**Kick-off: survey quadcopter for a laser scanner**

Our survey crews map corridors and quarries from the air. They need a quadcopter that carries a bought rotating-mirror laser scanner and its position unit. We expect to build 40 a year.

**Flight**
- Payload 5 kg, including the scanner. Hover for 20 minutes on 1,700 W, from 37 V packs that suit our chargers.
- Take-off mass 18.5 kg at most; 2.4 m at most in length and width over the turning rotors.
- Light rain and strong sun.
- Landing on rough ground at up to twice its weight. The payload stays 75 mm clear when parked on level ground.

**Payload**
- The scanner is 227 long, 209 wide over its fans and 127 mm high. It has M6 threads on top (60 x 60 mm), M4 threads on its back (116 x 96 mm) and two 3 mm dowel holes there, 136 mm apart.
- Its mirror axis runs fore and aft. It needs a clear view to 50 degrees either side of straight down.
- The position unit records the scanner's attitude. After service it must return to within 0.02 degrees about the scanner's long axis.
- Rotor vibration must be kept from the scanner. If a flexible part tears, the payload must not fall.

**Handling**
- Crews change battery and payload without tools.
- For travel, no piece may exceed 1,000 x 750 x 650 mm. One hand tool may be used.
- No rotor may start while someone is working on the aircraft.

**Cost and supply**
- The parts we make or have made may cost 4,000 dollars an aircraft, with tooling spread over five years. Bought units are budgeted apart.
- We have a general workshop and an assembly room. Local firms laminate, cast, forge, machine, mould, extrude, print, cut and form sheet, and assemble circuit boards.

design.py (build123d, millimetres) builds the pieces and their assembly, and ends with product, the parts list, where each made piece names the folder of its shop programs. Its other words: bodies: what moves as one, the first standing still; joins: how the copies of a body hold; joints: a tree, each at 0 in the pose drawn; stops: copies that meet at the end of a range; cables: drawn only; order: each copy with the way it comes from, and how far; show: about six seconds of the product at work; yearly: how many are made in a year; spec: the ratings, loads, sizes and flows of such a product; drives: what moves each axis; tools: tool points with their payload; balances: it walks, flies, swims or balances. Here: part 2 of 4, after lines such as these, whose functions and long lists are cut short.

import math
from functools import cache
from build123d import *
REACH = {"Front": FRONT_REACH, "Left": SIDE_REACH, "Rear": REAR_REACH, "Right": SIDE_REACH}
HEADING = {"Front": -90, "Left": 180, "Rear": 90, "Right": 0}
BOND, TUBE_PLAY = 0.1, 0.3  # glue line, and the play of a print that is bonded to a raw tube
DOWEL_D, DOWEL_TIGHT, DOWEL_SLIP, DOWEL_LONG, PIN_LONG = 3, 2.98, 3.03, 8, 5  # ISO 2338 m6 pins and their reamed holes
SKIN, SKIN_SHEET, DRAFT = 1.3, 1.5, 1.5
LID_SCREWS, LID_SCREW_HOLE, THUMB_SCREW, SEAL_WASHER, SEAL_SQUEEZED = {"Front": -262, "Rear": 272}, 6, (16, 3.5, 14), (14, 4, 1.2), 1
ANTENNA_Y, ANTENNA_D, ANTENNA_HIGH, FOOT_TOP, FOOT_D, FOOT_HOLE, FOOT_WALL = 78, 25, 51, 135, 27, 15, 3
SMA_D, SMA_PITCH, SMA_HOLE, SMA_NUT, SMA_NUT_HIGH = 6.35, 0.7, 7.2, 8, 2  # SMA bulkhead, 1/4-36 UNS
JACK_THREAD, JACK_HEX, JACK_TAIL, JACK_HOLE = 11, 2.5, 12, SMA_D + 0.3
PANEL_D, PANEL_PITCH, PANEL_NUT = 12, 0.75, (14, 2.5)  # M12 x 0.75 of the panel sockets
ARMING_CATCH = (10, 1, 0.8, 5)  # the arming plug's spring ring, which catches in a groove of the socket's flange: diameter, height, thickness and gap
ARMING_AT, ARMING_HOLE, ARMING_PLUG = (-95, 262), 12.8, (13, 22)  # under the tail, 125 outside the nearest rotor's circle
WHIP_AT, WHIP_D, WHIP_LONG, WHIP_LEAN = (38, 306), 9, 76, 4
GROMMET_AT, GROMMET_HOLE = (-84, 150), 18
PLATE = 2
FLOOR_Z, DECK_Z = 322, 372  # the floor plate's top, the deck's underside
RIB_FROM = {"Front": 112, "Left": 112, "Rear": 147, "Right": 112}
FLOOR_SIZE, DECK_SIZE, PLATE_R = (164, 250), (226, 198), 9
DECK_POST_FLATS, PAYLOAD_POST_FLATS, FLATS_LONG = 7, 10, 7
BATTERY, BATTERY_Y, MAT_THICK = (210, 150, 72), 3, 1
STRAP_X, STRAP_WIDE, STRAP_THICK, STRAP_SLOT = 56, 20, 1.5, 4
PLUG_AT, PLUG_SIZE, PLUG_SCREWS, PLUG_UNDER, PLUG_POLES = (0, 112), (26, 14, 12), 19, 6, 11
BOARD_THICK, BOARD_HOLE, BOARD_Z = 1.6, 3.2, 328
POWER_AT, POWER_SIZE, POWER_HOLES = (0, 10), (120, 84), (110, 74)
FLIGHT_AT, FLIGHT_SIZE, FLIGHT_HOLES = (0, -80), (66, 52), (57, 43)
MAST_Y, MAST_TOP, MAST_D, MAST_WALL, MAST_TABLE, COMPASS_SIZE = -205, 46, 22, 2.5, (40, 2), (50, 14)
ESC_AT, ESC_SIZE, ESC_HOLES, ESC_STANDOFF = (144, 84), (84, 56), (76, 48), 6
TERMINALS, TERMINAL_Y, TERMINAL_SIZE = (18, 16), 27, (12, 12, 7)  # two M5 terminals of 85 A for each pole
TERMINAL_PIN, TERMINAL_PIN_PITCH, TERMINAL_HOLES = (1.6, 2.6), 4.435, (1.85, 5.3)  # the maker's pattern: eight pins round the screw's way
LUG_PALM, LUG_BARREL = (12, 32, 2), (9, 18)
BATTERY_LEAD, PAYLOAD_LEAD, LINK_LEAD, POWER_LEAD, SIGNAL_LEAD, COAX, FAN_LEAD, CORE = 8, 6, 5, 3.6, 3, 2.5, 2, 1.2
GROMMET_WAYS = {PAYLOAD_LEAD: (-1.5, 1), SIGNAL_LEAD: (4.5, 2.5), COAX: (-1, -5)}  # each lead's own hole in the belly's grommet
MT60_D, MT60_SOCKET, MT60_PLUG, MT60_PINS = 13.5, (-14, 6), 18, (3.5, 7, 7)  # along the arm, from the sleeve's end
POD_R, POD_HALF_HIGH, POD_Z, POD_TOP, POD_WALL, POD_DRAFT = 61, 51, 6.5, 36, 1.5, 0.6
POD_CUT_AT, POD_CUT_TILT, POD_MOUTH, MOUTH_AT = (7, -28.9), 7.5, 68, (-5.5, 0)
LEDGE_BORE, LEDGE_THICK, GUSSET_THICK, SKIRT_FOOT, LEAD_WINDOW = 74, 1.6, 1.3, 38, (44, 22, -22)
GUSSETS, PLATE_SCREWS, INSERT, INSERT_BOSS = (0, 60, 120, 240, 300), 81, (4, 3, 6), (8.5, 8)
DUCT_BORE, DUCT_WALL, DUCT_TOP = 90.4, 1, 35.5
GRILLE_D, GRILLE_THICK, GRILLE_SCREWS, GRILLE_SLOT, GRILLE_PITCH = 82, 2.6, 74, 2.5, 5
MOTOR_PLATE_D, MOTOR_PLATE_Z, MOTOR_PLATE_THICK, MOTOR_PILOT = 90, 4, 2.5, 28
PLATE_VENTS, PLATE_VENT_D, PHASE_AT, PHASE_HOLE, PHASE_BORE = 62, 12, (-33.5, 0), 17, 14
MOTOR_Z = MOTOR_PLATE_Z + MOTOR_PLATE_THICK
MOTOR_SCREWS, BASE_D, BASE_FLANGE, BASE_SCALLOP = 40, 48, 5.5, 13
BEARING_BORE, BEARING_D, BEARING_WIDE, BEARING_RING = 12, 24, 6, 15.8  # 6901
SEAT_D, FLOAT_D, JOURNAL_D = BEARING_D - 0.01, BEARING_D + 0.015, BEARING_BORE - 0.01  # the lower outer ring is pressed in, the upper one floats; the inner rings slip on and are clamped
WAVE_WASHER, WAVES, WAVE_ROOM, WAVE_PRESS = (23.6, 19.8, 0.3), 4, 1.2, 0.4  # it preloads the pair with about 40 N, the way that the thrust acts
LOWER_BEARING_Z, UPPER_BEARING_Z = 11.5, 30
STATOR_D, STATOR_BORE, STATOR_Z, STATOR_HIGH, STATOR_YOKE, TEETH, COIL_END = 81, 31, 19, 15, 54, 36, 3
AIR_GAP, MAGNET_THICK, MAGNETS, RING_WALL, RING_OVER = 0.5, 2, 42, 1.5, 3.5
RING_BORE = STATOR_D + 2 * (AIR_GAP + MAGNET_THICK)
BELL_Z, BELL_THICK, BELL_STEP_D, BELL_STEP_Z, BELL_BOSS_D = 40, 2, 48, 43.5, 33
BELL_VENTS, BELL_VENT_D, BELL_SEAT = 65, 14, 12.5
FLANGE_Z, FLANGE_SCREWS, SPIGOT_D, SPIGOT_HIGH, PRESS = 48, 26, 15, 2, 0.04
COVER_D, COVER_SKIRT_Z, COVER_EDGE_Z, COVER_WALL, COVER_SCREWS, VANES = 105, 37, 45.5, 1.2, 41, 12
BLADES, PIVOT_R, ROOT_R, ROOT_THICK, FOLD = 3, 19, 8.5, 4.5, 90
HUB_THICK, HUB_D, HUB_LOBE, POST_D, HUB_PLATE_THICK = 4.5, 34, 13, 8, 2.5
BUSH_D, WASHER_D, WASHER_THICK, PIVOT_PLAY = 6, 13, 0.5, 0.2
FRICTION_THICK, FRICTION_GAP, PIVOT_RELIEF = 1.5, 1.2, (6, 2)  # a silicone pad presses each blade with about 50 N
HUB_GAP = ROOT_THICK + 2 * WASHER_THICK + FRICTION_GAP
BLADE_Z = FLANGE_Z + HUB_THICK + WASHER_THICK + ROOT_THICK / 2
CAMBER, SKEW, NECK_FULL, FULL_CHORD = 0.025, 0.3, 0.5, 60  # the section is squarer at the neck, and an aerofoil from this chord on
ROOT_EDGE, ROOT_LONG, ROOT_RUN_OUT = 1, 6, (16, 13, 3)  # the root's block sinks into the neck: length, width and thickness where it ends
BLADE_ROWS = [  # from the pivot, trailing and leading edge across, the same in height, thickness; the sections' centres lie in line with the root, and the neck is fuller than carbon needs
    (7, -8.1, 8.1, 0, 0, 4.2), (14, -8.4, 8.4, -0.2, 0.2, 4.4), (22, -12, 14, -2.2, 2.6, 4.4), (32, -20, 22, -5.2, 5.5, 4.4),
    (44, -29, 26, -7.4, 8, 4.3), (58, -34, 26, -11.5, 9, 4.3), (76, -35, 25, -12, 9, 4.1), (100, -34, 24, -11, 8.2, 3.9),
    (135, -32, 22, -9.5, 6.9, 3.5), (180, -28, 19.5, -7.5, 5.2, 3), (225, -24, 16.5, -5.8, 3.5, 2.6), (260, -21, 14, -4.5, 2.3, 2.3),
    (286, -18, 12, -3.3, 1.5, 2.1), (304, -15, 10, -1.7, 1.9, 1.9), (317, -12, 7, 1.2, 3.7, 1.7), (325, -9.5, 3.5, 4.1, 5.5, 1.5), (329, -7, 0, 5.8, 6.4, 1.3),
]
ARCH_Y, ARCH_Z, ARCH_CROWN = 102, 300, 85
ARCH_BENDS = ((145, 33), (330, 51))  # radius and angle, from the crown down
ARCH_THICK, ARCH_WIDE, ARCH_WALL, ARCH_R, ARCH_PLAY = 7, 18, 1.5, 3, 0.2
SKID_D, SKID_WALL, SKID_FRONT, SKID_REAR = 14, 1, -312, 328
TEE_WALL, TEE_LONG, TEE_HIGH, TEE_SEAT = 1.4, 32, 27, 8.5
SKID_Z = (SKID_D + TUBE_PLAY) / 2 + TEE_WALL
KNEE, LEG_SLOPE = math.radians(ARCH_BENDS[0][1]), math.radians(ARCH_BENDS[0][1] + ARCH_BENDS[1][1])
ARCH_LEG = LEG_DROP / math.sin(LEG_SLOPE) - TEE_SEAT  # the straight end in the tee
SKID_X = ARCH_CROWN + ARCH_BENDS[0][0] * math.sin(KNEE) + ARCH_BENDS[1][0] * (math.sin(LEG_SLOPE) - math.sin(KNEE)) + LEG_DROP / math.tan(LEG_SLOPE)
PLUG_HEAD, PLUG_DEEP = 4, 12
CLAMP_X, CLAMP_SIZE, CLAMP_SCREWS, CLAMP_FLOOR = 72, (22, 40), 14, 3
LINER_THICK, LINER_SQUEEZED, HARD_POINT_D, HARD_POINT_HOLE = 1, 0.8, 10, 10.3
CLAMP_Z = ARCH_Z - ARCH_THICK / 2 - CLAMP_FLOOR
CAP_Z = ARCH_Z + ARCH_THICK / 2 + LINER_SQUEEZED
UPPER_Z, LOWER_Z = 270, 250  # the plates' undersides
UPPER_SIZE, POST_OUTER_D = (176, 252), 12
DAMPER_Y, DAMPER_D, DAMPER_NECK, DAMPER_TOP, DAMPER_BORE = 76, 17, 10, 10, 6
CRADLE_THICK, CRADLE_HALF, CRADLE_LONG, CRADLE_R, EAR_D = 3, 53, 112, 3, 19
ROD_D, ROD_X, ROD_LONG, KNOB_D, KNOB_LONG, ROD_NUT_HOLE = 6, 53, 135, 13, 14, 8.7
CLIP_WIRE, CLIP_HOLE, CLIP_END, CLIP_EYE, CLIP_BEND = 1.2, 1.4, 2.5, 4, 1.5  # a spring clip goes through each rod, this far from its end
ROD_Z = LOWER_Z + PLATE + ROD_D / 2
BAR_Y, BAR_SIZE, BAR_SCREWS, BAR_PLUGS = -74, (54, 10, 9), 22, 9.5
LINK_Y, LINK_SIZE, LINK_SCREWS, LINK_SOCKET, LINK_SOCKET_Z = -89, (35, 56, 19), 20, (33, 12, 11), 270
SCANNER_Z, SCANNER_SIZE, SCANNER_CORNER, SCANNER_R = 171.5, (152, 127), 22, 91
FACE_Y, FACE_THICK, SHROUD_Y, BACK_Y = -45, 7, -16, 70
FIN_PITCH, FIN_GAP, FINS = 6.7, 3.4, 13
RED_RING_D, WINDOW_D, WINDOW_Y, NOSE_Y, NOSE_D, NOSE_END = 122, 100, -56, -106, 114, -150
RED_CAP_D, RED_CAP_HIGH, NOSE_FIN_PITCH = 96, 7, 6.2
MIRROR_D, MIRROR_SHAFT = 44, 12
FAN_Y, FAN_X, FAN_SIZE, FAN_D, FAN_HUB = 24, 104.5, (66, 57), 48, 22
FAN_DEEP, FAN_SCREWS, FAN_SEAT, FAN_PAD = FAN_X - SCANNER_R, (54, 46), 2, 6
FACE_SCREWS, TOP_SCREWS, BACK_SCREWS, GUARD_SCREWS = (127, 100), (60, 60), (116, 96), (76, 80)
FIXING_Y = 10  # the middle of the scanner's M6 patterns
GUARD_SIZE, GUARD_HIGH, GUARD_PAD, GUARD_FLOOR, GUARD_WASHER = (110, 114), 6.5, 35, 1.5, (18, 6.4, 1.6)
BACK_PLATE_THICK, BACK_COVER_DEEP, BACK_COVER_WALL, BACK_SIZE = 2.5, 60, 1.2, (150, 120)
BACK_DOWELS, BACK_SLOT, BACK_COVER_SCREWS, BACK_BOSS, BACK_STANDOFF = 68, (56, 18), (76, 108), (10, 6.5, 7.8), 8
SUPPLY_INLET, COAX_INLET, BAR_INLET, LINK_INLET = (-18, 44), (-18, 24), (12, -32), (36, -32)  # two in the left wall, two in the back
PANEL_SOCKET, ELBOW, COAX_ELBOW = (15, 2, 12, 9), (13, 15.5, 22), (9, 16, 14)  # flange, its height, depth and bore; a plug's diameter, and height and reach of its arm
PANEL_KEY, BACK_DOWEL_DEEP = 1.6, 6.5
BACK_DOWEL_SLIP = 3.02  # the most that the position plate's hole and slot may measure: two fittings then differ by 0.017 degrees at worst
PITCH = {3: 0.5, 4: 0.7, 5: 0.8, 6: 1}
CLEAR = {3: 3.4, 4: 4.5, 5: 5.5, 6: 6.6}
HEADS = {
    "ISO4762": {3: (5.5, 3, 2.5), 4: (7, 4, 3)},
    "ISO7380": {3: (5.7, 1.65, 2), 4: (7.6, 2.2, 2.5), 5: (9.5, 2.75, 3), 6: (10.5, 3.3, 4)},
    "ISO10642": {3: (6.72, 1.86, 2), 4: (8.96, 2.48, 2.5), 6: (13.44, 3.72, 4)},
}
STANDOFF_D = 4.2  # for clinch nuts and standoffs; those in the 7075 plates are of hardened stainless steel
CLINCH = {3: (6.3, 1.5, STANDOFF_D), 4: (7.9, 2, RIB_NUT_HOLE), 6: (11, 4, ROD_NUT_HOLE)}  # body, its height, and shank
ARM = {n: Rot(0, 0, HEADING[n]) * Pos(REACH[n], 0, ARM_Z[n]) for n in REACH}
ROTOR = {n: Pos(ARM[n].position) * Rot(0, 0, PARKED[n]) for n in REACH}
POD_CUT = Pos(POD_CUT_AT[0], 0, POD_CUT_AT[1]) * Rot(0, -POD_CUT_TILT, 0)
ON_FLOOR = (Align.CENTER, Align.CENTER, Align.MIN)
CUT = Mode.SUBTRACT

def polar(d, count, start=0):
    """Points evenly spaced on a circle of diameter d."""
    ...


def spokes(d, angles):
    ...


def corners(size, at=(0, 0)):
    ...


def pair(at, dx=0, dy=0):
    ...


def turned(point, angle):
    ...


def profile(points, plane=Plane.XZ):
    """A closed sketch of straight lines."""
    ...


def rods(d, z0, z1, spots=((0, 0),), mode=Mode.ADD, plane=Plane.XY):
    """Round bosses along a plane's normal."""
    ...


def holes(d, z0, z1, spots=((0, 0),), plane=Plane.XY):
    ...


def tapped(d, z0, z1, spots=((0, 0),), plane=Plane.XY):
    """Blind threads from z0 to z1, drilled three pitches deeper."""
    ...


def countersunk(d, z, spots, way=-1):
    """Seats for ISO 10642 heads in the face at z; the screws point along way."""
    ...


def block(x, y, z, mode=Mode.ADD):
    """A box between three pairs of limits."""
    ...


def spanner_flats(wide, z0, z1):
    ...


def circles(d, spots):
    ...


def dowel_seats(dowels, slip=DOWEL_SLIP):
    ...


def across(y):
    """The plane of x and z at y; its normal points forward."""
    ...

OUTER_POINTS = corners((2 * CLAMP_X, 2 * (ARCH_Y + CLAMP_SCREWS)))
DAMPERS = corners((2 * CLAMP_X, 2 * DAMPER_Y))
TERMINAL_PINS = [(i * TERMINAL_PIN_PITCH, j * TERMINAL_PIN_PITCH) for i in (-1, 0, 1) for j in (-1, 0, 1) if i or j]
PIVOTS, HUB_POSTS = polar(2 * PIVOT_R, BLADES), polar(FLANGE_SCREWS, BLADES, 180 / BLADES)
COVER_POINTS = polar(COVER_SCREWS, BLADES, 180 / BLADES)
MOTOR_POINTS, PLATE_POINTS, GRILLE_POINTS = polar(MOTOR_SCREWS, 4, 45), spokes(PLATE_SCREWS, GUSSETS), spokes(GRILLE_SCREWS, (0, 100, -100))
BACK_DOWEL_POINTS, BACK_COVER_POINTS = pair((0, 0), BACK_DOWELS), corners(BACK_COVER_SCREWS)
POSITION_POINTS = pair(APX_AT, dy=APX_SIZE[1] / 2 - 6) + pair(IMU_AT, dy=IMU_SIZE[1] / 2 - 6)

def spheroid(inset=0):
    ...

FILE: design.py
def make_pod_frame():
    """Wider than the pod's openings, so the shells trap it. The motor plate is screwed to its ledge, a skirt and five gussets tie this to the grille's flange,
    and the duct round the magnet ring keeps the motor's spent air from coming back."""
    cut = Plane(POD_CUT)
    edge = [(LEDGE_BORE / 2 + 0.4, MOTOR_PLATE_Z - 1), (SKIRT_FOOT, -POD_TOP / 2), (SKIRT_FOOT, -POD_TOP)]
    web = profile([*((r + GUSSET_THICK / 2, z) for r, z in edge), (POD_R, -POD_TOP), (POD_R, MOTOR_PLATE_Z - 1)])
    skirt = profile([*edge, *((r + GUSSET_THICK, z) for r, z in edge[::-1])])
    with BuildPart() as part:
        rods(2 * POD_R, MOTOR_PLATE_Z - LEDGE_THICK, MOTOR_PLATE_Z)
        rods(DUCT_BORE + 2 * DUCT_WALL, MOTOR_PLATE_Z, DUCT_TOP)
        rods(2 * POD_R, DUCT_TOP - LEDGE_THICK, DUCT_TOP)
        holes(LEDGE_BORE, -POD_R, POD_R)
        holes(DUCT_BORE, MOTOR_PLATE_Z, POD_R)
        for angle in GUSSETS:
            extrude(Rot(0, 0, angle) * web, GUSSET_THICK / 2, both=True)
        revolve(skirt, Axis.Z)
        rods(INSERT_BOSS[0], MOTOR_PLATE_Z - INSERT_BOSS[1], MOTOR_PLATE_Z, PLATE_POINTS)
        holes(INSERT[0], MOTOR_PLATE_Z - INSERT[2] - 1, MOTOR_PLATE_Z, PLATE_POINTS)
        block((-LEAD_WINDOW[0], 0), (-LEAD_WINDOW[1] / 2, LEAD_WINDOW[1] / 2), (LEAD_WINDOW[2], MOTOR_PLATE_Z), CUT)
        rods(GRILLE_D, 0, 1.5, plane=cut)
        rods(5.5, 0, 7, GRILLE_POINTS, plane=cut)
        add(spheroid(POD_WALL + 1.5 * BOND), mode=Mode.INTERSECT)
        split(bisect_by=cut)
        holes(POD_MOUTH, 0, 8, [MOUTH_AT], cut)
        holes(1.7, 0, 7, GRILLE_POINTS, cut)
    return part.part


def make_grille():
    """The pod's black underside: air goes in here, and rain drains out."""
    with BuildPart() as part:
        rods(GRILLE_D, -GRILLE_THICK, 0)
        fillet(part.edges().filter_by(GeomType.CIRCLE).sort_by(Axis.Z)[0], 1)
        rods(POD_MOUTH - 0.6, 0, 1.5, [MOUTH_AT])
        holes(POD_MOUTH - 3.6, -1, 1.5, [MOUTH_AT])
        with BuildSketch(Plane.XY.offset(-GRILLE_THICK)):
            for k in range(-5, 6):
                with Locations((MOUTH_AT[0], k * GRILLE_PITCH)):
                    SlotOverall(2 * math.sqrt((POD_MOUTH / 2 - 4) ** 2 - (k * GRILLE_PITCH) ** 2), GRILLE_SLOT)
        extrude(amount=GRILLE_THICK, mode=CUT)
        holes(2.5, -GRILLE_THICK, 0, GRILLE_POINTS)
        holes(4.8, -GRILLE_THICK, -1.2, GRILLE_POINTS)
    return part.part


def make_motor_plate():
    with BuildPart() as part:
        with BuildSketch():
            Circle(MOTOR_PLATE_D / 2)
            Circle(MOTOR_PILOT / 2, mode=CUT)
            circles(PLATE_VENT_D, spokes(PLATE_VENTS, range(-135, 136, 30)))
            circles(PHASE_HOLE, [PHASE_AT])
            circles(CLEAR[4], MOTOR_POINTS)
            circles(CLEAR[3], PLATE_POINTS)
        extrude(amount=MOTOR_PLATE_THICK)
    return part.part


# ---- Motor. Outlines are (radius, height)

BASE_TOP = UPPER_BEARING_Z + BEARING_WIDE
BASE_FOOT = MOTOR_Z - 2
BASE_OUTLINE = [(MOTOR_PILOT / 2 - 0.45, BASE_FOOT), (MOTOR_PILOT / 2 - 0.15, BASE_FOOT + 0.3), (MOTOR_PILOT / 2 - 0.15, MOTOR_Z), (BASE_D / 2, MOTOR_Z), (BASE_D / 2, MOTOR_Z + BASE_FLANGE),
                (STATOR_BORE / 2 + 1.2, MOTOR_Z + BASE_FLANGE), (STATOR_BORE / 2 + 1.2, STATOR_Z), (STATOR_BORE / 2 - 0.02, STATOR_Z), (STATOR_BORE / 2 - 0.02, BASE_TOP - 0.5), (STATOR_BORE / 2 - 0.52, BASE_TOP)]
BASE_BORE = [(SEAT_D / 2 + 0.5, BASE_FOOT), (SEAT_D / 2 + 0.5, LOWER_BEARING_Z - 0.5), (SEAT_D / 2, LOWER_BEARING_Z), (SEAT_D / 2, LOWER_BEARING_Z + BEARING_WIDE), (BEARING_D / 2 - 1, LOWER_BEARING_Z + BEARING_WIDE),
             (BEARING_D / 2 - 1, UPPER_BEARING_Z - WAVE_ROOM), (FLOAT_D / 2, UPPER_BEARING_Z - WAVE_ROOM), (FLOAT_D / 2, BASE_TOP - 0.3), (FLOAT_D / 2 + 0.3, BASE_TOP)]


def make_motor_base():
    with BuildPart() as part:
        revolve(profile(BASE_OUTLINE + BASE_BORE[::-1]), Axis.Z)
        holes(4, BASE_FOOT, STATOR_Z, MOTOR_POINTS)
        holes(BASE_SCALLOP, BASE_FOOT, STATOR_Z, polar(BASE_D, 4))
    return part.part


RING_TOP_Z = STATOR_Z + STATOR_HIGH + RING_OVER
BELL_R = RING_BORE / 2 + RING_WALL
BELL_OUTLINE = [(RING_BORE / 2 - 0.35, RING_TOP_Z - 2.5), (RING_BORE / 2 - 0.05, RING_TOP_Z - 2.2), (RING_BORE / 2 - 0.05, RING_TOP_Z), (BELL_R, RING_TOP_Z), (BELL_R, BELL_Z + BELL_THICK - 1), (BELL_R - 1, BELL_Z + BELL_THICK),
                (BELL_STEP_D / 2, BELL_Z + BELL_THICK), (BELL_STEP_D / 2, BELL_STEP_Z), (BELL_BOSS_D / 2, BELL_STEP_Z), (BELL_BOSS_D / 2, FLANGE_Z - 0.3), (BELL_BOSS_D / 2 - 0.3, FLANGE_Z)]
BELL_ROOM = RING_BORE - 3
BELL_BORE = [(BELL_ROOM / 2, RING_TOP_Z - 2.5), (BELL_ROOM / 2, BELL_Z), (BELL_SEAT / 2, BELL_Z), (BELL_SEAT / 2, FLANGE_Z - 0.3), (BELL_SEAT / 2 + 0.3, FLANGE_Z)]


def make_bell():
    with BuildPart() as part:
        revolve(profile(BELL_OUTLINE + BELL_BORE[::-1]), Axis.Z)
        holes(BELL_VENT_D, BELL_Z, FLANGE_Z, polar(BELL_VENTS, 6))
        holes(3, BELL_Z, FLANGE_Z, HUB_POSTS + COVER_POINTS)
    return part.part


SHAFT_FOOT, SHAFT_TOP, SHAFT_TAP, SHAFT_HOLLOW = LOWER_BEARING_Z + 0.4, FLANGE_Z + SPIGOT_HIGH, 9, (8, 22)
SHAFT_OUTLINE = [(JOURNAL_D / 2 - 0.5, SHAFT_FOOT), (JOURNAL_D / 2, SHAFT_FOOT + 0.5), (JOURNAL_D / 2, BELL_Z), ((BELL_SEAT + PRESS) / 2, BELL_Z + 1), ((BELL_SEAT + PRESS) / 2, FLANGE_Z),
                 (SPIGOT_D / 2 - 0.03, FLANGE_Z), (SPIGOT_D / 2 - 0.03, SHAFT_TOP - 0.4), (SPIGOT_D / 2 - 0.43, SHAFT_TOP)]


def make_shaft():
    """Its head takes the rotor's thrust and centres the hub. The end screw clamps bell, spacers and inner rings against it, and carries no torque."""
    with BuildPart() as part:
        revolve(profile([(0, SHAFT_FOOT), *SHAFT_OUTLINE, (0, SHAFT_TOP)]), Axis.Z)
        tapped(4, SHAFT_FOOT, SHAFT_FOOT + SHAFT_TAP)
        holes(SHAFT_HOLLOW[0], SHAFT_TOP - SHAFT_HOLLOW[1], SHAFT_TOP)
    return part.part


RINGS = {  # plain turned rings: outside, bore, length
    "Shaft spacer": (15, BEARING_BORE + 0.1, BELL_Z - BASE_TOP),
    "Bearing spacer": (15, BEARING_BORE + 0.1, UPPER_BEARING_Z - LOWER_BEARING_Z - BEARING_WIDE),
    "End washer": (15, CLEAR[4], 1.5),
    "Pivot bush": (BUSH_D, 4.1, HUB_GAP - 0.04),
    "Hard point": (HARD_POINT_D, CLEAR[4], FLOOR_Z - 2 * PLATE - CAP_Z),
    "Payload post": (POST_OUTER_D, 4, CLAMP_Z - UPPER_Z - PLATE),
    "Damper sleeve": (DAMPER_BORE, 4.2, UPPER_Z + DAMPER_TOP - LOWER_Z),
    "Lock knob": (KNOB_D, ROD_D, KNOB_LONG),
}
RING_CHAMFER = 0.2


def make_ring(name):
    outer, bore, long = RINGS[name]
    with BuildPart() as part:
        rods(outer, 0, long)
        chamfer(part.edges().filter_by(GeomType.CIRCLE), RING_CHAMFER)
        holes(bore, 0, long)
    return part.part


def make_payload_post():
    with BuildPart() as part:
        add(make_ring("Payload post"))
        spanner_flats(PAYLOAD_POST_FLATS, RINGS["Payload post"][2] - FLATS_LONG, RINGS["Payload post"][2])
    return part.part


def make_washer(outer, bore, thick):
    with BuildPart() as part:
        rods(outer, 0, thick)
        holes(bore, 0, thick)
    return part.part


def make_cooling_cover():
    """Turns with the bell; its vanes throw the motor's air out under the skirt. Epoxy putty between them balances the finished rotor to 10 g mm."""
    r, w, flat = COVER_D / 2, COVER_WALL, HUB_D / 2 + 8
    with BuildPart() as part:
        with BuildSketch(Plane.XZ) as half:
            Polygon((BELL_BOSS_D / 2 + 0.2, FLANGE_Z - 0.2), (BELL_BOSS_D / 2 + 0.2, BELL_STEP_Z), (BELL_STEP_D / 2, BELL_STEP_Z), (BELL_STEP_D / 2 + 1, FLANGE_Z - 0.2 - w), (r - 2 - w, COVER_EDGE_Z - w),
                    (r - w, COVER_SKIRT_Z + w), (r - w, COVER_SKIRT_Z), (r, COVER_SKIRT_Z), (r, COVER_SKIRT_Z + w), (r - 1.7, COVER_EDGE_Z), (flat, FLANGE_Z - 0.2), align=None)
            fillet([v for v in half.vertices() if abs(v.Y - COVER_EDGE_Z) < 0.01], 2.5)
            fillet([v for v in half.vertices() if abs(v.Y - COVER_EDGE_Z + w) < 0.01], 1.5)
        revolve(axis=Axis.Z)
        vane = profile([(BELL_STEP_D / 2 + 3, BELL_Z + BELL_THICK + 0.3), (r - 6, BELL_Z + BELL_THICK + 0.3), (r - 6, COVER_EDGE_Z - w / 2), (BELL_STEP_D / 2 + 3, FLANGE_Z - 0.9)])
        for k in range(VANES):
            extrude(Rot(0, 0, (k + 0.5) * 360 / VANES) * vane, 0.5, both=True)
        holes(PIVOT_RELIEF[0], FLANGE_Z - PIVOT_RELIEF[1], FLANGE_Z, PIVOTS)  # room for the pivot screws' tips
        holes(CLEAR[3], BELL_STEP_Z, FLANGE_Z, COVER_POINTS)
        countersunk(3, FLANGE_Z - 0.2, COVER_POINTS)
    return part.part


# ---- Propeller

def hub_plan():
    with BuildSketch(mode=Mode.PRIVATE) as plan:
        Circle(HUB_D / 2)
        with Locations(*PIVOTS):
            Circle(HUB_LOBE / 2)
        fillet([v for v in plan.vertices() if abs(math.hypot(v.X, v.Y) - HUB_D / 2) < 0.01], 4)
    return plan.sketch


def make_hub():
    """Its three posts space the hub plate and stop the folded blades."""
    with BuildPart() as part:
        extrude(hub_plan(), HUB_THICK)
        rods(POST_D, 0, HUB_THICK + HUB_GAP, HUB_POSTS)
        holes(SPIGOT_D, 0, HUB_THICK)
        holes(CLEAR[3], 0, HUB_THICK + HUB_GAP, HUB_POSTS)
        holes(4, 0, HUB_THICK, PIVOTS)
    return part.part

def make_hub_plate():
    with BuildPart() as part:
        extrude(hub_plan(), HUB_PLATE_THICK)
        holes(CLEAR[3], 0, HUB_PLATE_THICK, HUB_POSTS)
        holes(4.2, 0, HUB_PLATE_THICK, PIVOTS)
    return part.part


def make_blade_washer():
    return make_washer(WASHER_D, BUSH_D + PIVOT_PLAY, WASHER_THICK)


def make_friction_pad():
    """Drawn at its free thickness."""
    return make_washer(WASHER_D, BUSH_D + PIVOT_PLAY, FRICTION_THICK)


def camber_point(blade_row, u, sense):
    """A point of the mean line, u of the chord behind the leading edge."""
    x, back, lead, back_z, lead_z, _ = blade_row
    bow = CAMBER * max(lead - back - 2 * ROOT_R, 0) * 4 * u * (1 - u)
    return Vector(x, sense * (lead + u * (back - lead)), lead_z + u * (back_z - lead_z) + bow)


def aerofoil(blade_row, sense):
    x, back, lead, _, _, thick = blade_row
    grown = min(max((lead - back - 2 * ROOT_R) / (FULL_CHORD - 2 * ROOT_R), 0), 1) if x < FULL_CHORD else 1
    full, skew = NECK_FULL + (1 - NECK_FULL) * grown, SKEW * grown
    outline = [[math.copysign(abs(v) ** full, v) for v in p] for p in polar(2, 16, 90)]
    points = [camber_point(blade_row, (1 - c) / 2, sense) + Vector(0, 0, thick / 2 * s * (1 + skew * c) / math.hypot(1, skew)) for c, s in outline]
    return Wire([Edge.make_spline(points, periodic=True, parameters=list(range(17)))])


def make_blade(sense):
    """The origin is on the pivot; the tip curls up. Each rotor gets three whose moments about it match within 10 g mm."""
    with BuildPart() as part:
        with BuildSketch():
            Circle(ROOT_R)
            Rectangle(ROOT_LONG, 2 * ROOT_R, align=(Align.MIN, Align.CENTER))
        extrude(amount=ROOT_THICK / 2, both=True)
        fillet([e for e in part.edges() if abs(e.center().Z) > ROOT_EDGE and e.center().X < ROOT_LONG - BOND], ROOT_EDGE)
        for x, wide, thick in ((ROOT_LONG, 2 * ROOT_R, ROOT_THICK), ROOT_RUN_OUT):
            with BuildSketch(Plane.YZ.offset(x)):
                RectangleRounded(wide, thick, ROOT_EDGE)
        loft()
        add(Solid.make_loft([aerofoil(r, sense) for r in BLADE_ROWS]))
        holes(BUSH_D + PIVOT_PLAY, -ROOT_THICK, ROOT_THICK)
    return part.part


# ---- Landing gear

FEET = {side: Pos(side * SKID_X, 0, SKID_Z) * Rot(0, side * (math.degrees(LEG_SLOPE) - 90), 0) for side in (-1, 1)}
ARCH_START = Plane(FEET[-1]).offset(TEE_SEAT)


def make_arch():
    """Two legs in one rolled length of flat oval tube."""
    with BuildPart() as part:
        with BuildLine() as path:
            last = PolarLine((ARCH_START.origin.X, ARCH_START.origin.Z), ARCH_LEG, math.degrees(LEG_SLOPE))
            for bends, straight in ((ARCH_BENDS[::-1], 2 * ARCH_CROWN), (ARCH_BENDS, ARCH_LEG)):
                for radius, angle in bends:
                    last = JernArc(last @ 1, last % 1, radius, -angle)
                last = Line(last @ 1, last @ 1 + (last % 1) * straight)
        with BuildSketch(ARCH_START):
            RectangleRounded(ARCH_THICK, ARCH_WIDE, ARCH_R)
            RectangleRounded(ARCH_THICK - 2 * ARCH_WALL, ARCH_WIDE - 2 * ARCH_WALL, ARCH_R - ARCH_WALL, mode=CUT)
        sweep(path=Plane.XZ * path.wire())
    return part.part


def make_skid():
    with BuildPart() as part:
        rods(SKID_D, -SKID_REAR, -SKID_FRONT, plane=Plane.XZ)
        holes(SKID_D - 2 * SKID_WALL, -SKID_REAR, -SKID_FRONT, plane=Plane.XZ)
    return part.part


def make_tee():
    """Joins a leg to a skid; the origin is on the skid's axis."""
    with BuildPart() as part:
        rods(2 * SKID_Z, -TEE_LONG / 2, TEE_LONG / 2, plane=Plane.XZ)
        chamfer(part.edges().filter_by(GeomType.CIRCLE), 0.3)
        with BuildSketch():
            RectangleRounded(ARCH_THICK + TUBE_PLAY + 2 * TEE_WALL, ARCH_WIDE + TUBE_PLAY + 2 * TEE_WALL, ARCH_R + TEE_WALL)
        extrude(amount=TEE_HIGH)
        with BuildSketch(Plane.XY.offset(TEE_SEAT)):
            RectangleRounded(ARCH_THICK + TUBE_PLAY, ARCH_WIDE + TUBE_PLAY, ARCH_R)
        extrude(amount=TEE_HIGH, mode=CUT)
        holes(SKID_D + TUBE_PLAY, -TEE_LONG, TEE_LONG, plane=Plane.XZ)
    return part.part


def make_skid_plug():
    with BuildPart() as part:
        rods(SKID_D, 0, PLUG_HEAD)
        fillet(part.edges().filter_by(GeomType.CIRCLE).sort_by(Axis.Z)[-1], 3)
        rods(SKID_D - 2 * SKID_WALL - TUBE_PLAY, -PLUG_DEEP, 0)
        chamfer(part.edges().filter_by(GeomType.CIRCLE).sort_by(Axis.Z)[0], 0.5)
        holes(SKID_D - 5, -PLUG_DEEP, 0)
    return part.part


def make_leg_clamp():
    """Bonded to its arch in the jig that sets the skids, so the gear is offered up in one piece, centred."""
    high = CAP_Z - CLAMP_Z
    with BuildPart() as part:
        with BuildSketch():
            RectangleRounded(*CLAMP_SIZE, 3)
            circles(CLEAR[4], pair((0, 0), dy=CLAMP_SCREWS))
        extrude(amount=high)
        block((-CLAMP_SIZE[0], CLAMP_SIZE[0]), (-(ARCH_WIDE + ARCH_PLAY) / 2, (ARCH_WIDE + ARCH_PLAY) / 2), (CLAMP_FLOOR, high), CUT)
    return part.part


def make_clamp_cap():
    with BuildPart() as part:
        with BuildSketch():
            RectangleRounded(*CLAMP_SIZE, 3)
            circles(CLEAR[4], pair((0, 0), dy=CLAMP_SCREWS))
        extrude(amount=PLATE)
    return part.part


def make_clamp_liner():
    with BuildPart() as part:
        with BuildSketch():
            RectangleRounded(CLAMP_SIZE[0], ARCH_WIDE - 2, 1)
        extrude(amount=LINER_THICK)
    return part.part


# ---- Payload mount

LINK_POINTS = pair((0, LINK_Y), dy=LINK_SCREWS)
BAR_POINTS = pair((0, BAR_Y), BAR_SCREWS)


def make_upper_plate():
    with BuildPart() as part:
        with BuildSketch():
            RectangleRounded(*UPPER_SIZE, PLATE_R)
            for x, y, wide, long in [(0, 36, 116, 136), (0, UPPER_SIZE[1] / 2, 112, 20), (0, -UPPER_SIZE[1] / 2, 112, 20), (-40, -72, 36, 56), (40, -72, 36, 56)]:
                with Locations((x, y)):
                    RectangleRounded(wide, long, 8, mode=CUT)
            circles(CLEAR[4], OUTER_POINTS)
            circles(DAMPER_NECK, DAMPERS)
            circles(CLEAR[3], LINK_POINTS)
        extrude(amount=PLATE)
    return part.part


def make_lower_plate():
    """The cradle's ears rise through its four notches, and the lock rods lie on it."""
    inner = CRADLE_LONG / 2 - CRADLE_THICK - 0.3
    with BuildPart() as part:
        with BuildSketch() as plan:
            Rectangle(2 * (CLAMP_X + 9), 2 * inner)
            with Locations(*pair((0, 0), CLAMP_X)):
                SlotCenterToCenter(2 * DAMPER_Y, 18, rotation=90)
            with Locations((0, -10)):
                RectangleRounded(BAR_SIZE[0] + 4, 2 * (-BAR_Y - 3), 4)
            RectangleRounded(2 * ROD_X - 20, 2 * inner - 28, 8, mode=CUT)
            circles(CLEAR[4], DAMPERS)
            circles(STANDOFF_D, BAR_POINTS)
        extrude(amount=PLATE)
    return part.part


def make_damper_washer():
    return make_washer(DAMPER_D, CLEAR[4], PLATE)


CRADLE_Z, EAR_BORES = SCANNER_Z + SCANNER_SIZE[1] / 2, (ROD_D + 0.3, ROD_NUT_HOLE)


def cradle_flange(bore):
    """One upright flange, from the end of its bend: y is the height above the scanner's top."""
    bend_top, shoulder, ear = CRADLE_R + CRADLE_THICK, LOWER_Z - CRADLE_Z, ROD_Z - CRADLE_Z
    with BuildSketch(mode=Mode.PRIVATE) as face:
        Polygon((-CRADLE_HALF, bend_top), (CRADLE_HALF, bend_top), (CRADLE_HALF, bend_top + 3), (ROD_X + EAR_D / 2, shoulder), (-ROD_X - EAR_D / 2, shoulder), (-CRADLE_HALF, bend_top + 3), align=None)
        with Locations(*pair((0, shoulder), ROD_X)):
            Rectangle(EAR_D, ear - shoulder, align=(Align.CENTER, Align.MIN))
        with Locations(*pair((0, ear), ROD_X)):
            Circle(EAR_D / 2)
        circles(bore, pair((0, ear), ROD_X))
    return face.sketch


def make_cradle():
    """A U bracket on the scanner's top. The lock rods pass its front ears, and are screwed by hand into nuts clinched in the rear ones; the ears spring in, and keep them tight."""
    half, t, r = CRADLE_LONG / 2, CRADLE_THICK, CRADLE_R
    with BuildPart() as part:
        with BuildSketch(Plane.YZ):
            RectangleRounded(2 * half, 4 * (r + t), r + t, align=(Align.CENTER, Align.MIN))
            with Locations((0, t)):
                RectangleRounded(2 * (half - t), 4 * (r + t), r, align=(Align.CENTER, Align.MIN), mode=CUT)
            Rectangle(2 * half, r + t, align=(Align.CENTER, Align.MIN), mode=Mode.INTERSECT)
        extrude(amount=CRADLE_HALF, both=True)
        for y, bore in zip((t - half, half), EAR_BORES):
            extrude(across(y) * cradle_flange(bore), t, dir=(0, -1, 0))
        holes(CLEAR[6], 0, t, corners(TOP_SCREWS, (0, FIXING_Y)))
        holes(44, 0, t)
    return part.part


def make_socket_bar():
    """Carries the three blue sockets for the position board's time pulse, event mark and serial data."""
    with BuildPart() as part:
        Box(*BAR_SIZE, align=ON_FLOOR)
        chamfer(part.edges().filter_by(Axis.Y).group_by(Axis.Z)[-1], 1)
        holes(5.4, -BAR_SIZE[1], BAR_SIZE[1], [(k * BAR_PLUGS, BAR_SIZE[2] / 2) for k in (-1, 0, 1)], Plane.XZ)
        holes(CLEAR[3], 0, BAR_SIZE[2], pair((0, 0), BAR_SCREWS))
    return part.part


def make_scanner_guard():
    """Four pads that the scanner stands on; z = 0 lies on its underside."""
    with BuildPart() as part:
        with BuildSketch():
            RectangleRounded(*GUARD_SIZE, 2)
            RectangleRounded(GUARD_SIZE[0] - 2 * GUARD_PAD - 8, GUARD_SIZE[1] - 30, 4, mode=CUT)
        extrude(amount=GUARD_FLOOR)
        with BuildSketch():
            with Locations(*corners((GUARD_SIZE[0] - GUARD_PAD, GUARD_SIZE[1] - GUARD_PAD))):
                RectangleRounded(GUARD_PAD, GUARD_PAD, 2)
        extrude(amount=GUARD_HIGH)
        holes(CLEAR[6], 0, GUARD_HIGH, corners(GUARD_SCREWS))
        holes(22, GUARD_FLOOR, GUARD_HIGH, corners(GUARD_SCREWS))
    return part.part


def make_position_plate():
    """Dowelled and screwed to the scanner, metal on metal: it keeps the inertial unit's alignment when the cover comes off."""
    with BuildPart() as part:
        with BuildSketch():
            RectangleRounded(*BACK_SIZE, SCANNER_CORNER + 6)
            with Locations(*pair((0, 0), dy=BACK_SIZE[1] / 2 - 17)):
                SlotOverall(*BACK_SLOT, mode=CUT)
            circles(CLEAR[4], corners(BACK_SCREWS))
            dowel_seats(BACK_DOWEL_POINTS, BACK_DOWEL_SLIP)
            circles(STANDOFF_D, BACK_COVER_POINTS)
            circles(CLEAR[3], POSITION_POINTS)
        extrude(amount=BACK_PLATE_THICK)
        countersunk(3, 0, POSITION_POINTS, 1)
    return part.part


def make_position_cover():
    """Every lead from the aircraft plugs into its outside. Four standoffs of the plate locate it."""
    w, deep, (boss, well, floor) = BACK_COVER_WALL, BACK_COVER_DEEP, BACK_BOSS
    with BuildPart() as part:
        with BuildSketch():
            RectangleRounded(*BACK_SIZE, SCANNER_CORNER + 6)
        extrude(amount=deep)
        fillet(part.edges().group_by(Axis.Z)[-1], 2)
        with BuildSketch():
            RectangleRounded(BACK_SIZE[0] - 2 * w, BACK_SIZE[1] - 2 * w, SCANNER_CORNER + 6 - w)
        extrude(amount=deep - w, mode=CUT)
        rods(boss, 0, deep - w, BACK_COVER_POINTS)
        holes(STANDOFF_D + TUBE_PLAY, 0, BACK_STANDOFF - BACK_PLATE_THICK + TUBE_PLAY, BACK_COVER_POINTS)
        holes(CLEAR[3], 0, deep, BACK_COVER_POINTS)
        holes(well, floor, deep, BACK_COVER_POINTS)
        holes(PANEL_D + TUBE_PLAY, -BACK_SIZE[0], 0, [SUPPLY_INLET], Plane.YZ)
        holes(JACK_HOLE, -BACK_SIZE[0], 0, [COAX_INLET], Plane.YZ)
        holes(PANEL_D + TUBE_PLAY, deep - w, deep, [BAR_INLET, LINK_INLET])
    return part.part


# ---- Bought parts

@cache
def make_screw(name):
    kind, size = name.split()
    d, long = map(int, size[1:].split("x"))
    head, high, key = HEADS[kind][d]
    r, tip = d / 2, 0.7 * PITCH[d]
    top = {"ISO4762": [(r, 0), (head / 2, 0), (head / 2, 0.9 * high), (0.45 * head, high), (0, high)],
           "ISO7380": [(r, 0), (head / 2, 0), (head / 2, 0.15 * high), (0.45 * head, 0.4 * high), (0.35 * head, 0.75 * high), (0.22 * head, high), (0, high)],
           "ISO10642": [(r, -high), (head / 2, 0), (0, 0)]}[kind]
    with BuildPart() as part:
        revolve(profile([(0, -long), (r - tip, -long), (r, tip - long), *top]), Axis.Z)
        with BuildSketch(Plane.XY.offset(top[-1][1])):
            RegularPolygon(key / 2, 6, major_radius=False)
        extrude(amount=-0.6 * high, mode=CUT)
    return part.part


def make_tapping_screw():
    with BuildPart() as part:
        revolve(profile([(0, -6.5), (0.2, -6.5), (1.1, -4.7), (1.1, 0), (2.1, 0), (2.1, 1.05), (1.4, 1.8), (0, 1.8)]), Axis.Z)
        block((-1, 1), (-0.25, 0.25), (0.9, 2), CUT)
        block((-0.25, 0.25), (-1, 1), (0.9, 2), CUT)
    return part.part


def make_thumb_screw():
    head, high, long = THUMB_SCREW
    with BuildPart() as part:
        rods(head, 0, high)
        rods(4, -long, 0)
        chamfer(part.edges().filter_by(GeomType.CIRCLE).group_by(Axis.Z)[-1] + part.edges().filter_by(GeomType.CIRCLE).group_by(Axis.Z)[0], 0.5)
    return part.part


def make_clinch_nut(d):
    body, high, shank = CLINCH[d]
    with BuildPart() as part:
        rods(body, 0, high)
        rods(shank, -0.9, 0)
        holes(d, -0.9, high)
    return part.part


def make_dowel(long):
    with BuildPart() as part:
        rods(DOWEL_D, 0, long)
        chamfer(part.edges().filter_by(GeomType.CIRCLE), DOWEL_D / 10)
    return part.part


def make_insert():
    outer, bore, long = INSERT
    with BuildPart() as part:
        rods(outer, -long, 0)
        holes(bore, -long, 0)
    return part.part


def make_wave_washer():
    """Drawn a little higher than its room."""
    (outer, bore, thick), rise, count = WAVE_WASHER, WAVE_ROOM + WAVE_PRESS, 8 * WAVES
    heights = [(rise - thick) * math.sin(math.pi * WAVES * k / count) ** 2 for k in range(count)]
    rims = [Edge.make_spline([Vector(*p, z) for p, z in zip(polar(d, count), heights)], periodic=True, parameters=list(range(count + 1))) for d in (outer, bore)]
    with BuildPart() as part:
        add(Solid.extrude(Face.make_surface_from_curves(*rims), (0, 0, thick)))
    return part.part


def make_nut(bore, flats, high, collar=0):
    with BuildPart() as part:
        with BuildSketch():
            RegularPolygon(flats / 2, 6, major_radius=False)
        extrude(amount=high)
        rods(flats - 0.5, 0, high + collar)
        holes(bore, 0, high + collar)
    return part.part


def make_bearing_outer():
    """Outer ring with its two seals."""
    with BuildPart() as part:
        rods(BEARING_D, 0, BEARING_WIDE)
        holes(BEARING_RING + 0.04, 0, BEARING_WIDE)
        holes(BEARING_D - 3.6, 0, 0.3)
        holes(BEARING_D - 3.6, BEARING_WIDE - 0.3, BEARING_WIDE)
    return part.part


def make_stator():
    """The laminated core."""
    r = STATOR_D / 2
    with BuildPart() as part:
        with BuildSketch(Plane.XY.offset(STATOR_Z)):
            Circle(STATOR_YOKE / 2)
            with PolarLocations(0, TEETH):
                Polygon((STATOR_YOKE / 2 - 1, -1), (r - 1.6, -1), (r - 1, -2.7), (r - 0.1, -2.7), (r, 0), (r - 0.1, 2.7), (r - 1, 2.7), (r - 1.6, 1), (STATOR_YOKE / 2 - 1, 1), align=None)
            Circle(STATOR_BORE / 2, mode=CUT)
            circles(6, polar((STATOR_YOKE + STATOR_BORE) / 2 - 0.5, 12, 15))
        extrude(amount=STATOR_HIGH)
    return part.part


def make_winding():
    """36 coils, and the ring of leads that joins them."""
    inner, outer, low, top = STATOR_YOKE / 2 + 0.1, STATOR_D / 2 - 1.8, STATOR_Z - COIL_END, STATOR_Z + STATOR_HIGH + COIL_END
    with BuildPart(mode=Mode.PRIVATE) as coil:
        with BuildSketch(Plane.YZ.offset(inner)):
            Polygon((-2.2, low + 1.2), (-1, low), (1, low), (2.2, low + 1.2), (2.2, top - 1.2), (1, top), (-1, top), (-2.2, top - 1.2), align=None)
            with Locations((0, STATOR_Z + STATOR_HIGH / 2)):
                Rectangle(2, STATOR_HIGH, mode=CUT)
        extrude(amount=outer - inner)
    with BuildPart() as part:
        add(make_washer(2 * inner + 8, 2 * inner + 2, 1.5).moved(Pos(0, 0, low - 0.5)))
        with PolarLocations(0, TEETH):
            add(coil.part)
    return part.part


def make_magnet_ring():
    """A steel ring with its magnets bonded in."""
    with BuildPart() as part:
        rods(2 * BELL_R, STATOR_Z - 1.5, RING_TOP_Z)
        holes(RING_BORE, STATOR_Z - 1.5, RING_TOP_Z)
        with BuildSketch(Plane.XY.offset(STATOR_Z)):
            with PolarLocations(STATOR_D / 2 + AIR_GAP, MAGNETS):
                Rectangle(MAGNET_THICK + 0.2, 5, align=(Align.MIN, Align.CENTER))
        extrude(amount=STATOR_HIGH)
    return part.part


def make_case(size, edge, screws=(), deep=6, through=()):
    """A boxed unit, with M3 threads in its underside or holes right through."""
    with BuildPart() as part:
        Box(*size, align=ON_FLOOR)
        fillet(part.edges().filter_by(Axis.Z), edge)
        chamfer(part.edges().group_by(Axis.Z)[-1], edge / 3)
        if screws:
            holes(3, 0, deep, screws)
        if through:
            holes(CLEAR[3], 0, size[2], through)
    return part.part


def make_strap():
    wide, low, top = BATTERY[1] / 2, -PLATE, MAT_THICK + BATTERY[2]
    with BuildPart() as part:
        with BuildSketch(Plane.YZ):
            with Locations((0, (low + top) / 2)):
                RectangleRounded(2 * (wide + STRAP_THICK), top - low + 2 * STRAP_THICK, STRAP_THICK)
                Rectangle(2 * wide, top - low, mode=CUT)
        extrude(amount=STRAP_WIDE / 2, both=True)
    return part.part


def make_battery_socket():
    with BuildPart() as part:
        with BuildSketch():
            SlotCenterToCenter(2 * PLUG_SCREWS, 9)
            RectangleRounded(PLUG_SIZE[0] + 4, PLUG_SIZE[1] + 4, 3)
        extrude(amount=4)
        with BuildSketch(Plane.XY.offset(-PLUG_UNDER)):
            RectangleRounded(*PLUG_SIZE[:2], 3)
        extrude(amount=PLUG_UNDER + PLUG_SIZE[2])
        block((-10, 10), (-4, 4), (2, PLUG_SIZE[2]), CUT)
        holes(CLEAR[3], 0, 4, pair((0, 0), PLUG_SCREWS))
    return part.part


def make_battery_plug():
    with BuildPart() as part:
        with BuildSketch(Plane.XY.offset(PLUG_SIZE[2])):
            RectangleRounded(*PLUG_SIZE[:2], 3)
        extrude(amount=16)
        block((-10, 10), (-4, 4), (2, PLUG_SIZE[2]))
    return part.part


def make_terminal():
    with BuildPart() as part:
        Box(*TERMINAL_SIZE, align=ON_FLOOR)
        rods(TERMINAL_PIN[0], -TERMINAL_PIN[1], 0, TERMINAL_PINS)
        holes(5, 0, TERMINAL_SIZE[2])
    return part.part


def make_cable_lug():
    """Its two holes keep it from turning; the barrel points aft."""
    (wide, long, thick), (d, barrel) = LUG_PALM, LUG_BARREL
    with BuildPart() as part:
        block((-wide / 2, wide / 2), (-long / 2, long / 2 + 2), (0, thick))
        rods(d, -long / 2 - barrel, -long / 2, [(0, d / 2 + BOND)], plane=Plane.XZ)
        holes(d - 3, -long / 2 - barrel, -long / 2 - 3, [(0, d / 2 + BOND)], Plane.XZ)
        holes(CLEAR[5], 0, thick, pair((0, 0), dy=TERMINALS[1] / 2))
    return part.part


def make_arm_socket():
    pin, circle, long = MT60_PINS
    with BuildPart() as part:
        rods(MT60_D, *MT60_SOCKET)
        holes(pin, MT60_SOCKET[1] - long, MT60_SOCKET[1], polar(circle, 3, 90))
    return part.part


def make_arm_plug():
    pin, circle, long = MT60_PINS
    with BuildPart() as part:
        rods(MT60_D, MT60_SOCKET[1], MT60_PLUG)
        rods(pin, MT60_SOCKET[1] - long, MT60_SOCKET[1], polar(circle, 3, 90))
    return part.part


def make_compass():
    with BuildPart() as part:
        rods(COMPASS_SIZE[0], 0, COMPASS_SIZE[1])
        fillet(part.edges().filter_by(GeomType.CIRCLE).sort_by(Axis.Z)[-1], 3)
    return part.part


def make_arming_socket():
    """A panel socket with a groove for the plug's catch."""
    with BuildPart() as part:
        add(make_panel_socket())
        holes(ARMING_CATCH[0], 0, ARMING_CATCH[1])
    return part.part


def make_arming_catch():
    """A split ring in the plug's groove; its gap straddles the key, and lets it close to the socket's bore."""
    outer, high, thick, gap = ARMING_CATCH
    with BuildPart() as part:
        add(make_washer(outer, outer - 2 * thick, high))
        block((-gap / 2, gap / 2), (0, outer), (0, high), CUT)
    return part.part


def make_arming_plug():
    """A straight plug with a bridge inside; its catch locks it in, and lets go when its sleeve is drawn back. z = 0 lies on the outer face of the wall."""
    (d, long), (_, high, _, bore) = ARMING_PLUG, PANEL_SOCKET
    with BuildPart() as part:
        rods(d, high, high + long)
        chamfer(part.edges().filter_by(GeomType.CIRCLE).sort_by(Axis.Z)[-1], 0.8)
        rods(bore, high - bore, 0)
        rods(bore - 2 * (ARMING_CATCH[2] + BOND), 0, ARMING_CATCH[1])
        rods(bore, ARMING_CATCH[1], high)
        block((-PANEL_KEY / 2, PANEL_KEY / 2), (0, (bore + PANEL_KEY) / 2), (high - bore, high))
    return part.part


def make_panel_socket():
    """z = 0 lies on the outer face of the wall."""
    flange, high, deep, bore = PANEL_SOCKET
    with BuildPart() as part:
        rods(flange, 0, high)
        rods(PANEL_D, -deep, 0)
        holes(bore, high - bore, high)
        block((-PANEL_KEY / 2, PANEL_KEY / 2), (0, (bore + PANEL_KEY) / 2), (high - bore, high), CUT)
    return part.part


def make_elbow(size, foot):
    """An elbow plug's outside; its lead leaves toward -y."""
    d, high, reach = size
    with BuildPart() as part:
        rods(d, foot, high + d / 2)
        chamfer(part.edges().filter_by(GeomType.CIRCLE).sort_by(Axis.Z)[-1], 0.5)
        rods(d - 2, 0, reach, [(0, high)], plane=Plane.XZ)
    return part.part


def make_payload_plug():
    _, high, _, bore = PANEL_SOCKET
    with BuildPart() as part:
        add(make_elbow(ELBOW, high))
        rods(bore, high - bore, high)
        block((-PANEL_KEY / 2, PANEL_KEY / 2), (0, (bore + PANEL_KEY) / 2), (high - bore, high))
    return part.part


def make_coax_plug():
    with BuildPart() as part:
        add(make_elbow(COAX_ELBOW, JACK_THREAD - 5))
        holes(SMA_D, 0, JACK_THREAD)
    return part.part


def make_antenna_jack():
    """z = 0 lies on the inner face of the wall."""
    with BuildPart() as part:
        with BuildSketch():
            RegularPolygon(SMA_NUT / 2, 6, major_radius=False)
        extrude(amount=-JACK_HEX)
        rods(SMA_D, 0, JACK_THREAD)
        rods(COAX + 2, -JACK_TAIL, 0)
    return part.part


def make_satellite_antenna():
    """Its base covers the jack's nut."""
    with BuildPart() as part:
        rods(ANTENNA_D, 0, ANTENNA_HIGH)
        fillet(part.edges().filter_by(GeomType.CIRCLE).sort_by(Axis.Z)[-1], 3.5)
        holes(SMA_NUT + 3, 0, SMA_NUT_HIGH + 0.5)
        holes(SMA_D, 0, JACK_THREAD - FOOT_WALL + 1)
    return part.part


def make_whip():
    """A rubber whip on a swivel, leaning aft."""
    knuckle = Plane((0, 0, 12), x_dir=(1, 0, 0), z_dir=(0, math.sin(math.radians(WHIP_LEAN)), math.cos(math.radians(WHIP_LEAN))))
    with BuildPart() as part:
        rods(SMA_D, -8, 0)
        rods(WHIP_D + 2, 0, 14)
        add(Solid.make_cone(WHIP_D / 2, WHIP_D / 2 - 1, WHIP_LONG, knuckle))
        fillet(part.edges().filter_by(GeomType.CIRCLE).sort_by(Axis.Z)[-1], 2.5)
    return part.part


def make_grommet(hole, bore, wall, lip):
    """z = 0 lies on the outer face of the wall."""
    r, rim, thick = hole / 2, hole / 2 + lip, 0.75 * lip
    with BuildPart() as part:
        revolve(profile([(bore / 2, thick), (rim, thick), (rim, 0), (r, 0), (r, -wall), (rim, -wall), (rim, -wall - thick), (bore / 2, -wall - thick)]), Axis.Z)
    return part.part


def make_belly_grommet():
    """Slit to each hole, so that it goes round leads that have their plugs on; the slits close in the wall, and aren't drawn"""
    with BuildPart() as part:
        add(make_grommet(GROMMET_HOLE, 0, SKIN, 2))
        for d, spot in GROMMET_WAYS.items():
            holes(d, -GROMMET_HOLE, GROMMET_HOLE, [spot])
    return part.part


def make_damper(high, neck=0):
    """A silicone bush, drawn as it sits."""
    r, bore = DAMPER_D / 2, DAMPER_BORE / 2
    under = [(bore, -neck), (DAMPER_NECK / 2, -neck), (DAMPER_NECK / 2, 0)] if neck else [(bore, 0)]
    with BuildPart() as part:
        revolve(profile([*under, (r - 1, 0), (r, 2), (r, high - 3), (r - 1.5, high), (bore, high)]), Axis.Z)
    return part.part


def make_rod():
    with BuildPart() as part:
        rods(ROD_D, -ROD_LONG, 0)
        chamfer(part.edges().filter_by(GeomType.CIRCLE), 0.6)
        holes(CLIP_HOLE, -ROD_D, ROD_D, [(0, CLIP_END - ROD_LONG)], Plane.YZ)
    return part.part


def make_rod_clip():
    """Bent wire: one leg goes through the rod, the other springs over it, and the eye is for pulling. z runs along the rod."""
    leg, over, lean = 5, (ROD_D + CLIP_WIRE + BOND) / 2, 30
    dip, rise = turned((0, over + CLIP_BEND), -lean)
    rise -= CLIP_BEND
    waist = math.degrees(math.acos((rise / 2 + CLIP_BEND) / (CLIP_EYE + CLIP_BEND)))
    with BuildPart() as part:
        with BuildLine() as path:
            last = Line((-leg, 0), (leg, 0))
            for radius, angle in ((CLIP_BEND, -waist), (CLIP_EYE, 90 + waist), (CLIP_EYE, 90 + waist), (CLIP_BEND, -waist)):
                last = JernArc(last @ 1, last % 1, radius, angle)
            last = Line(last @ 1, last @ 1 + (last % 1) * (leg - dip))
            for radius, angle in ((CLIP_BEND, -lean), (over, 2 * lean), (CLIP_BEND, -1.5 * lean)):
                last = JernArc(last @ 1, last % 1, radius, angle)
        with BuildSketch(Plane.YZ.offset(-leg)):
            Circle(CLIP_WIRE / 2)
        sweep(path=path.wire())
    return part.part


def make_blue_socket():
    with BuildPart() as part:
        rods(7, 0, 9)
        chamfer(part.edges().filter_by(GeomType.CIRCLE).sort_by(Axis.Z)[-1], 0.8)
        rods(5, -BAR_SIZE[1], 0)
    return part.part


def make_link_socket():
    """The link's D-sub socket, which looks forward past the upper plate's edge."""
    wide, high, long = LINK_SOCKET
    with BuildPart() as part:
        with BuildSketch():
            RectangleRounded(wide, high, 1.5)
        extrude(amount=long)
        with BuildSketch(Plane.XY.offset(long)) as mouth:
            Trapezoid(17, 8, 80, rotation=180)  # DE-9
            fillet(mouth.vertices(), 2)
        extrude(amount=-6, mode=CUT)
        holes(2.8, long - 5, long, pair((0, 0), 12.5))
    return part.part


def make_scanner_body():
    wide, high = SCANNER_SIZE
    with BuildPart() as part:
        with BuildSketch(across(FACE_Y)):
            RectangleRounded(wide, high, SCANNER_CORNER)
        extrude(amount=FACE_Y - BACK_Y)
        with BuildSketch(across(FACE_Y + FACE_THICK)):  # cooling fins
            with GridLocations(0, FIN_PITCH, 1, FINS + 1):
                Rectangle(2 * SCANNER_R, FIN_PITCH - FIN_GAP)
            Circle(SCANNER_R - 1.5, mode=Mode.INTERSECT)
        extrude(amount=FACE_Y + FACE_THICK - BACK_Y)
        with BuildSketch(across(SHROUD_Y)):  # the shrouds over them
            Circle(SCANNER_R)
            Circle(SCANNER_R - 1.7, mode=CUT)
            Rectangle(2 * SCANNER_R, high - 3, mode=Mode.INTERSECT)
        extrude(amount=SHROUD_Y - BACK_Y)
        for side in (-1, 1):
            with BuildSketch(Plane.YZ.offset(side * SCANNER_R)):  # a seat for each fan, open to the fins
                with Locations((FAN_Y, 0)):
                    RectangleRounded(*FAN_SIZE, 4)
            extrude(amount=-side * FAN_PAD)
            pad = sorted((side * SCANNER_R, side * (SCANNER_R - FAN_PAD)))
            holes(FAN_D, *pad, [(FAN_Y, 0)], Plane.YZ)
            holes(3, *pad, corners(FAN_SCREWS, (FAN_Y, 0)), Plane.YZ)
            block(sorted((side * RED_RING_D / 2, side * wide / 2)), (FACE_Y, FACE_Y + 2), (-14, 14), CUT)
        holes(8.5, -FACE_Y - 4, -FACE_Y, corners(FACE_SCREWS), Plane.XZ)
        holes(4, -FACE_Y - 14, -FACE_Y, corners(FACE_SCREWS), Plane.XZ)
        holes(4, -BACK_Y, 10 - BACK_Y, corners(BACK_SCREWS), Plane.XZ)
        holes(DOWEL_TIGHT, -BACK_Y, BACK_DOWEL_DEEP - BACK_Y, BACK_DOWEL_POINTS, Plane.XZ)
        holes(6, high / 2 - 10, high / 2, corners(TOP_SCREWS, (0, FIXING_Y)))
        holes(6, -high / 2, 10 - high / 2, corners(GUARD_SCREWS, (0, FIXING_Y)))
    return part.part

def make_scanner_ring():
    with BuildPart() as part:
        revolve(profile([(WINDOW_D / 2 - 12, FACE_Y), (RED_RING_D / 2, FACE_Y), (RED_RING_D / 2, FACE_Y - 5), (WINDOW_D / 2 + 3, WINDOW_Y), (WINDOW_D / 2 - 12, WINDOW_Y)], Plane.XY), Axis.Y)
        for side in (-1, 1):
            block(sorted((side * (RED_RING_D / 2 - 3), side * (RED_RING_D / 2 + 2))), (FACE_Y - 5, FACE_Y), (-9, 9))
    return part.part


def make_scanner_window():
    with BuildPart() as part:
        rods(WINDOW_D, -WINDOW_Y, -NOSE_Y, plane=Plane.XZ)
        holes(WINDOW_D - 5, -WINDOW_Y, -NOSE_Y, plane=Plane.XZ)
    return part.part


def make_scanner_nose():
    """Holds the mirror's motor and encoder."""
    r = NOSE_D / 2
    with BuildPart() as part:
        revolve(profile([(0, NOSE_Y), (r - 3, NOSE_Y), (r, NOSE_Y - 6), (r, NOSE_END + 2), (r - 2, NOSE_END), (0, NOSE_END)], Plane.XY), Axis.Y)
        with BuildSketch(across(NOSE_END)):
            with GridLocations(0, NOSE_FIN_PITCH, 1, 17):
                Rectangle(2 * NOSE_D, 2.2)
            Circle(RED_CAP_D / 2 + 2, mode=CUT)
        extrude(amount=NOSE_END - NOSE_Y + 12, mode=CUT)
        holes(MIRROR_SHAFT + 0.1, -NOSE_Y, 30 - NOSE_Y, plane=Plane.XZ)
    return part.part


def make_scanner_cap():
    with BuildPart() as part:
        revolve(profile([(0, NOSE_END), (RED_CAP_D / 2, NOSE_END), (RED_CAP_D / 2, NOSE_END - 2), (17, NOSE_END - RED_CAP_HIGH), (0, NOSE_END - RED_CAP_HIGH)], Plane.XY), Axis.Y)
    return part.part


def make_scanner_mirror():
    """Turns the beam through a right angle."""
    middle = (WINDOW_Y + NOSE_Y) / 2
    with BuildPart() as part:
        rods(MIRROR_D, -WINDOW_Y, -NOSE_Y - 1, plane=Plane.XZ)
        split(bisect_by=Plane((0, middle, 0), z_dir=(0, -1, 1)))
        rods(MIRROR_SHAFT, -NOSE_Y - 1, 30 - NOSE_Y, plane=Plane.XZ)
    return part.part


def make_fan_housing():
    """Four struts carry the fan's motor; z = 0 lies on the scanner."""
    with BuildPart() as part:
        with BuildSketch():
            RectangleRounded(*FAN_SIZE, 4)
            Circle(FAN_D / 2, mode=CUT)
            circles(CLEAR[3], corners(FAN_SCREWS))
        extrude(amount=FAN_DEEP)
        with BuildSketch(Plane.XY.offset(FAN_DEEP)):
            Circle(FAN_HUB / 2)
            with PolarLocations(0, 2, angular_range=180):
                Rectangle(FAN_D + 2, 3)
        extrude(amount=-FAN_SEAT)
        holes(6.5, FAN_DEEP - FAN_SEAT, FAN_DEEP, corners(FAN_SCREWS))
    return part.part


def make_fan_wheel():
    deep = FAN_DEEP - FAN_SEAT
    with BuildPart() as part:
        rods(FAN_HUB, 1, deep)
        with PolarLocations(0, 7):
            add(Pos(FAN_HUB / 2 - 1, 0, deep / 2) * Rot(30, 0, 0) * Solid.make_box((FAN_D - FAN_HUB) / 2 - 1, 13, 0.8, Plane((0, -6.5, -0.4))))
    return part.part


# ---- Places

def at(spots, z, turn=Location()):
    return [Pos(x, y, z) * turn for x, y in spots]


def each(frames, places):
    return [frame * place for frame in frames for place in places]


def copies(places, piece):
    return [place * piece for place in places]


ARMS, ROTORS = list(ARM.values()), list(ROTOR.values())
BLADE_TURNS = [Rot(0, 0, 360 * k / BLADES) * Pos(PIVOT_R, 0, BLADE_Z) for k in range(BLADES)]
RIB = {n: Rot(0, 0, HEADING[n]) * Plane.YZ.location * Pos(0, FLOOR_Z, RIB_FROM[n]) for n in REACH}
DECK_TOP = DECK_Z + PLATE
BOARD_TOP, ESC_Z = BOARD_Z + BOARD_THICK, DECK_Z + ESC_STANDOFF
POWER, FLIGHT = Pos(*POWER_AT, BOARD_Z), Pos(*FLIGHT_AT, BOARD_Z) * Rot(0, 0, 90)
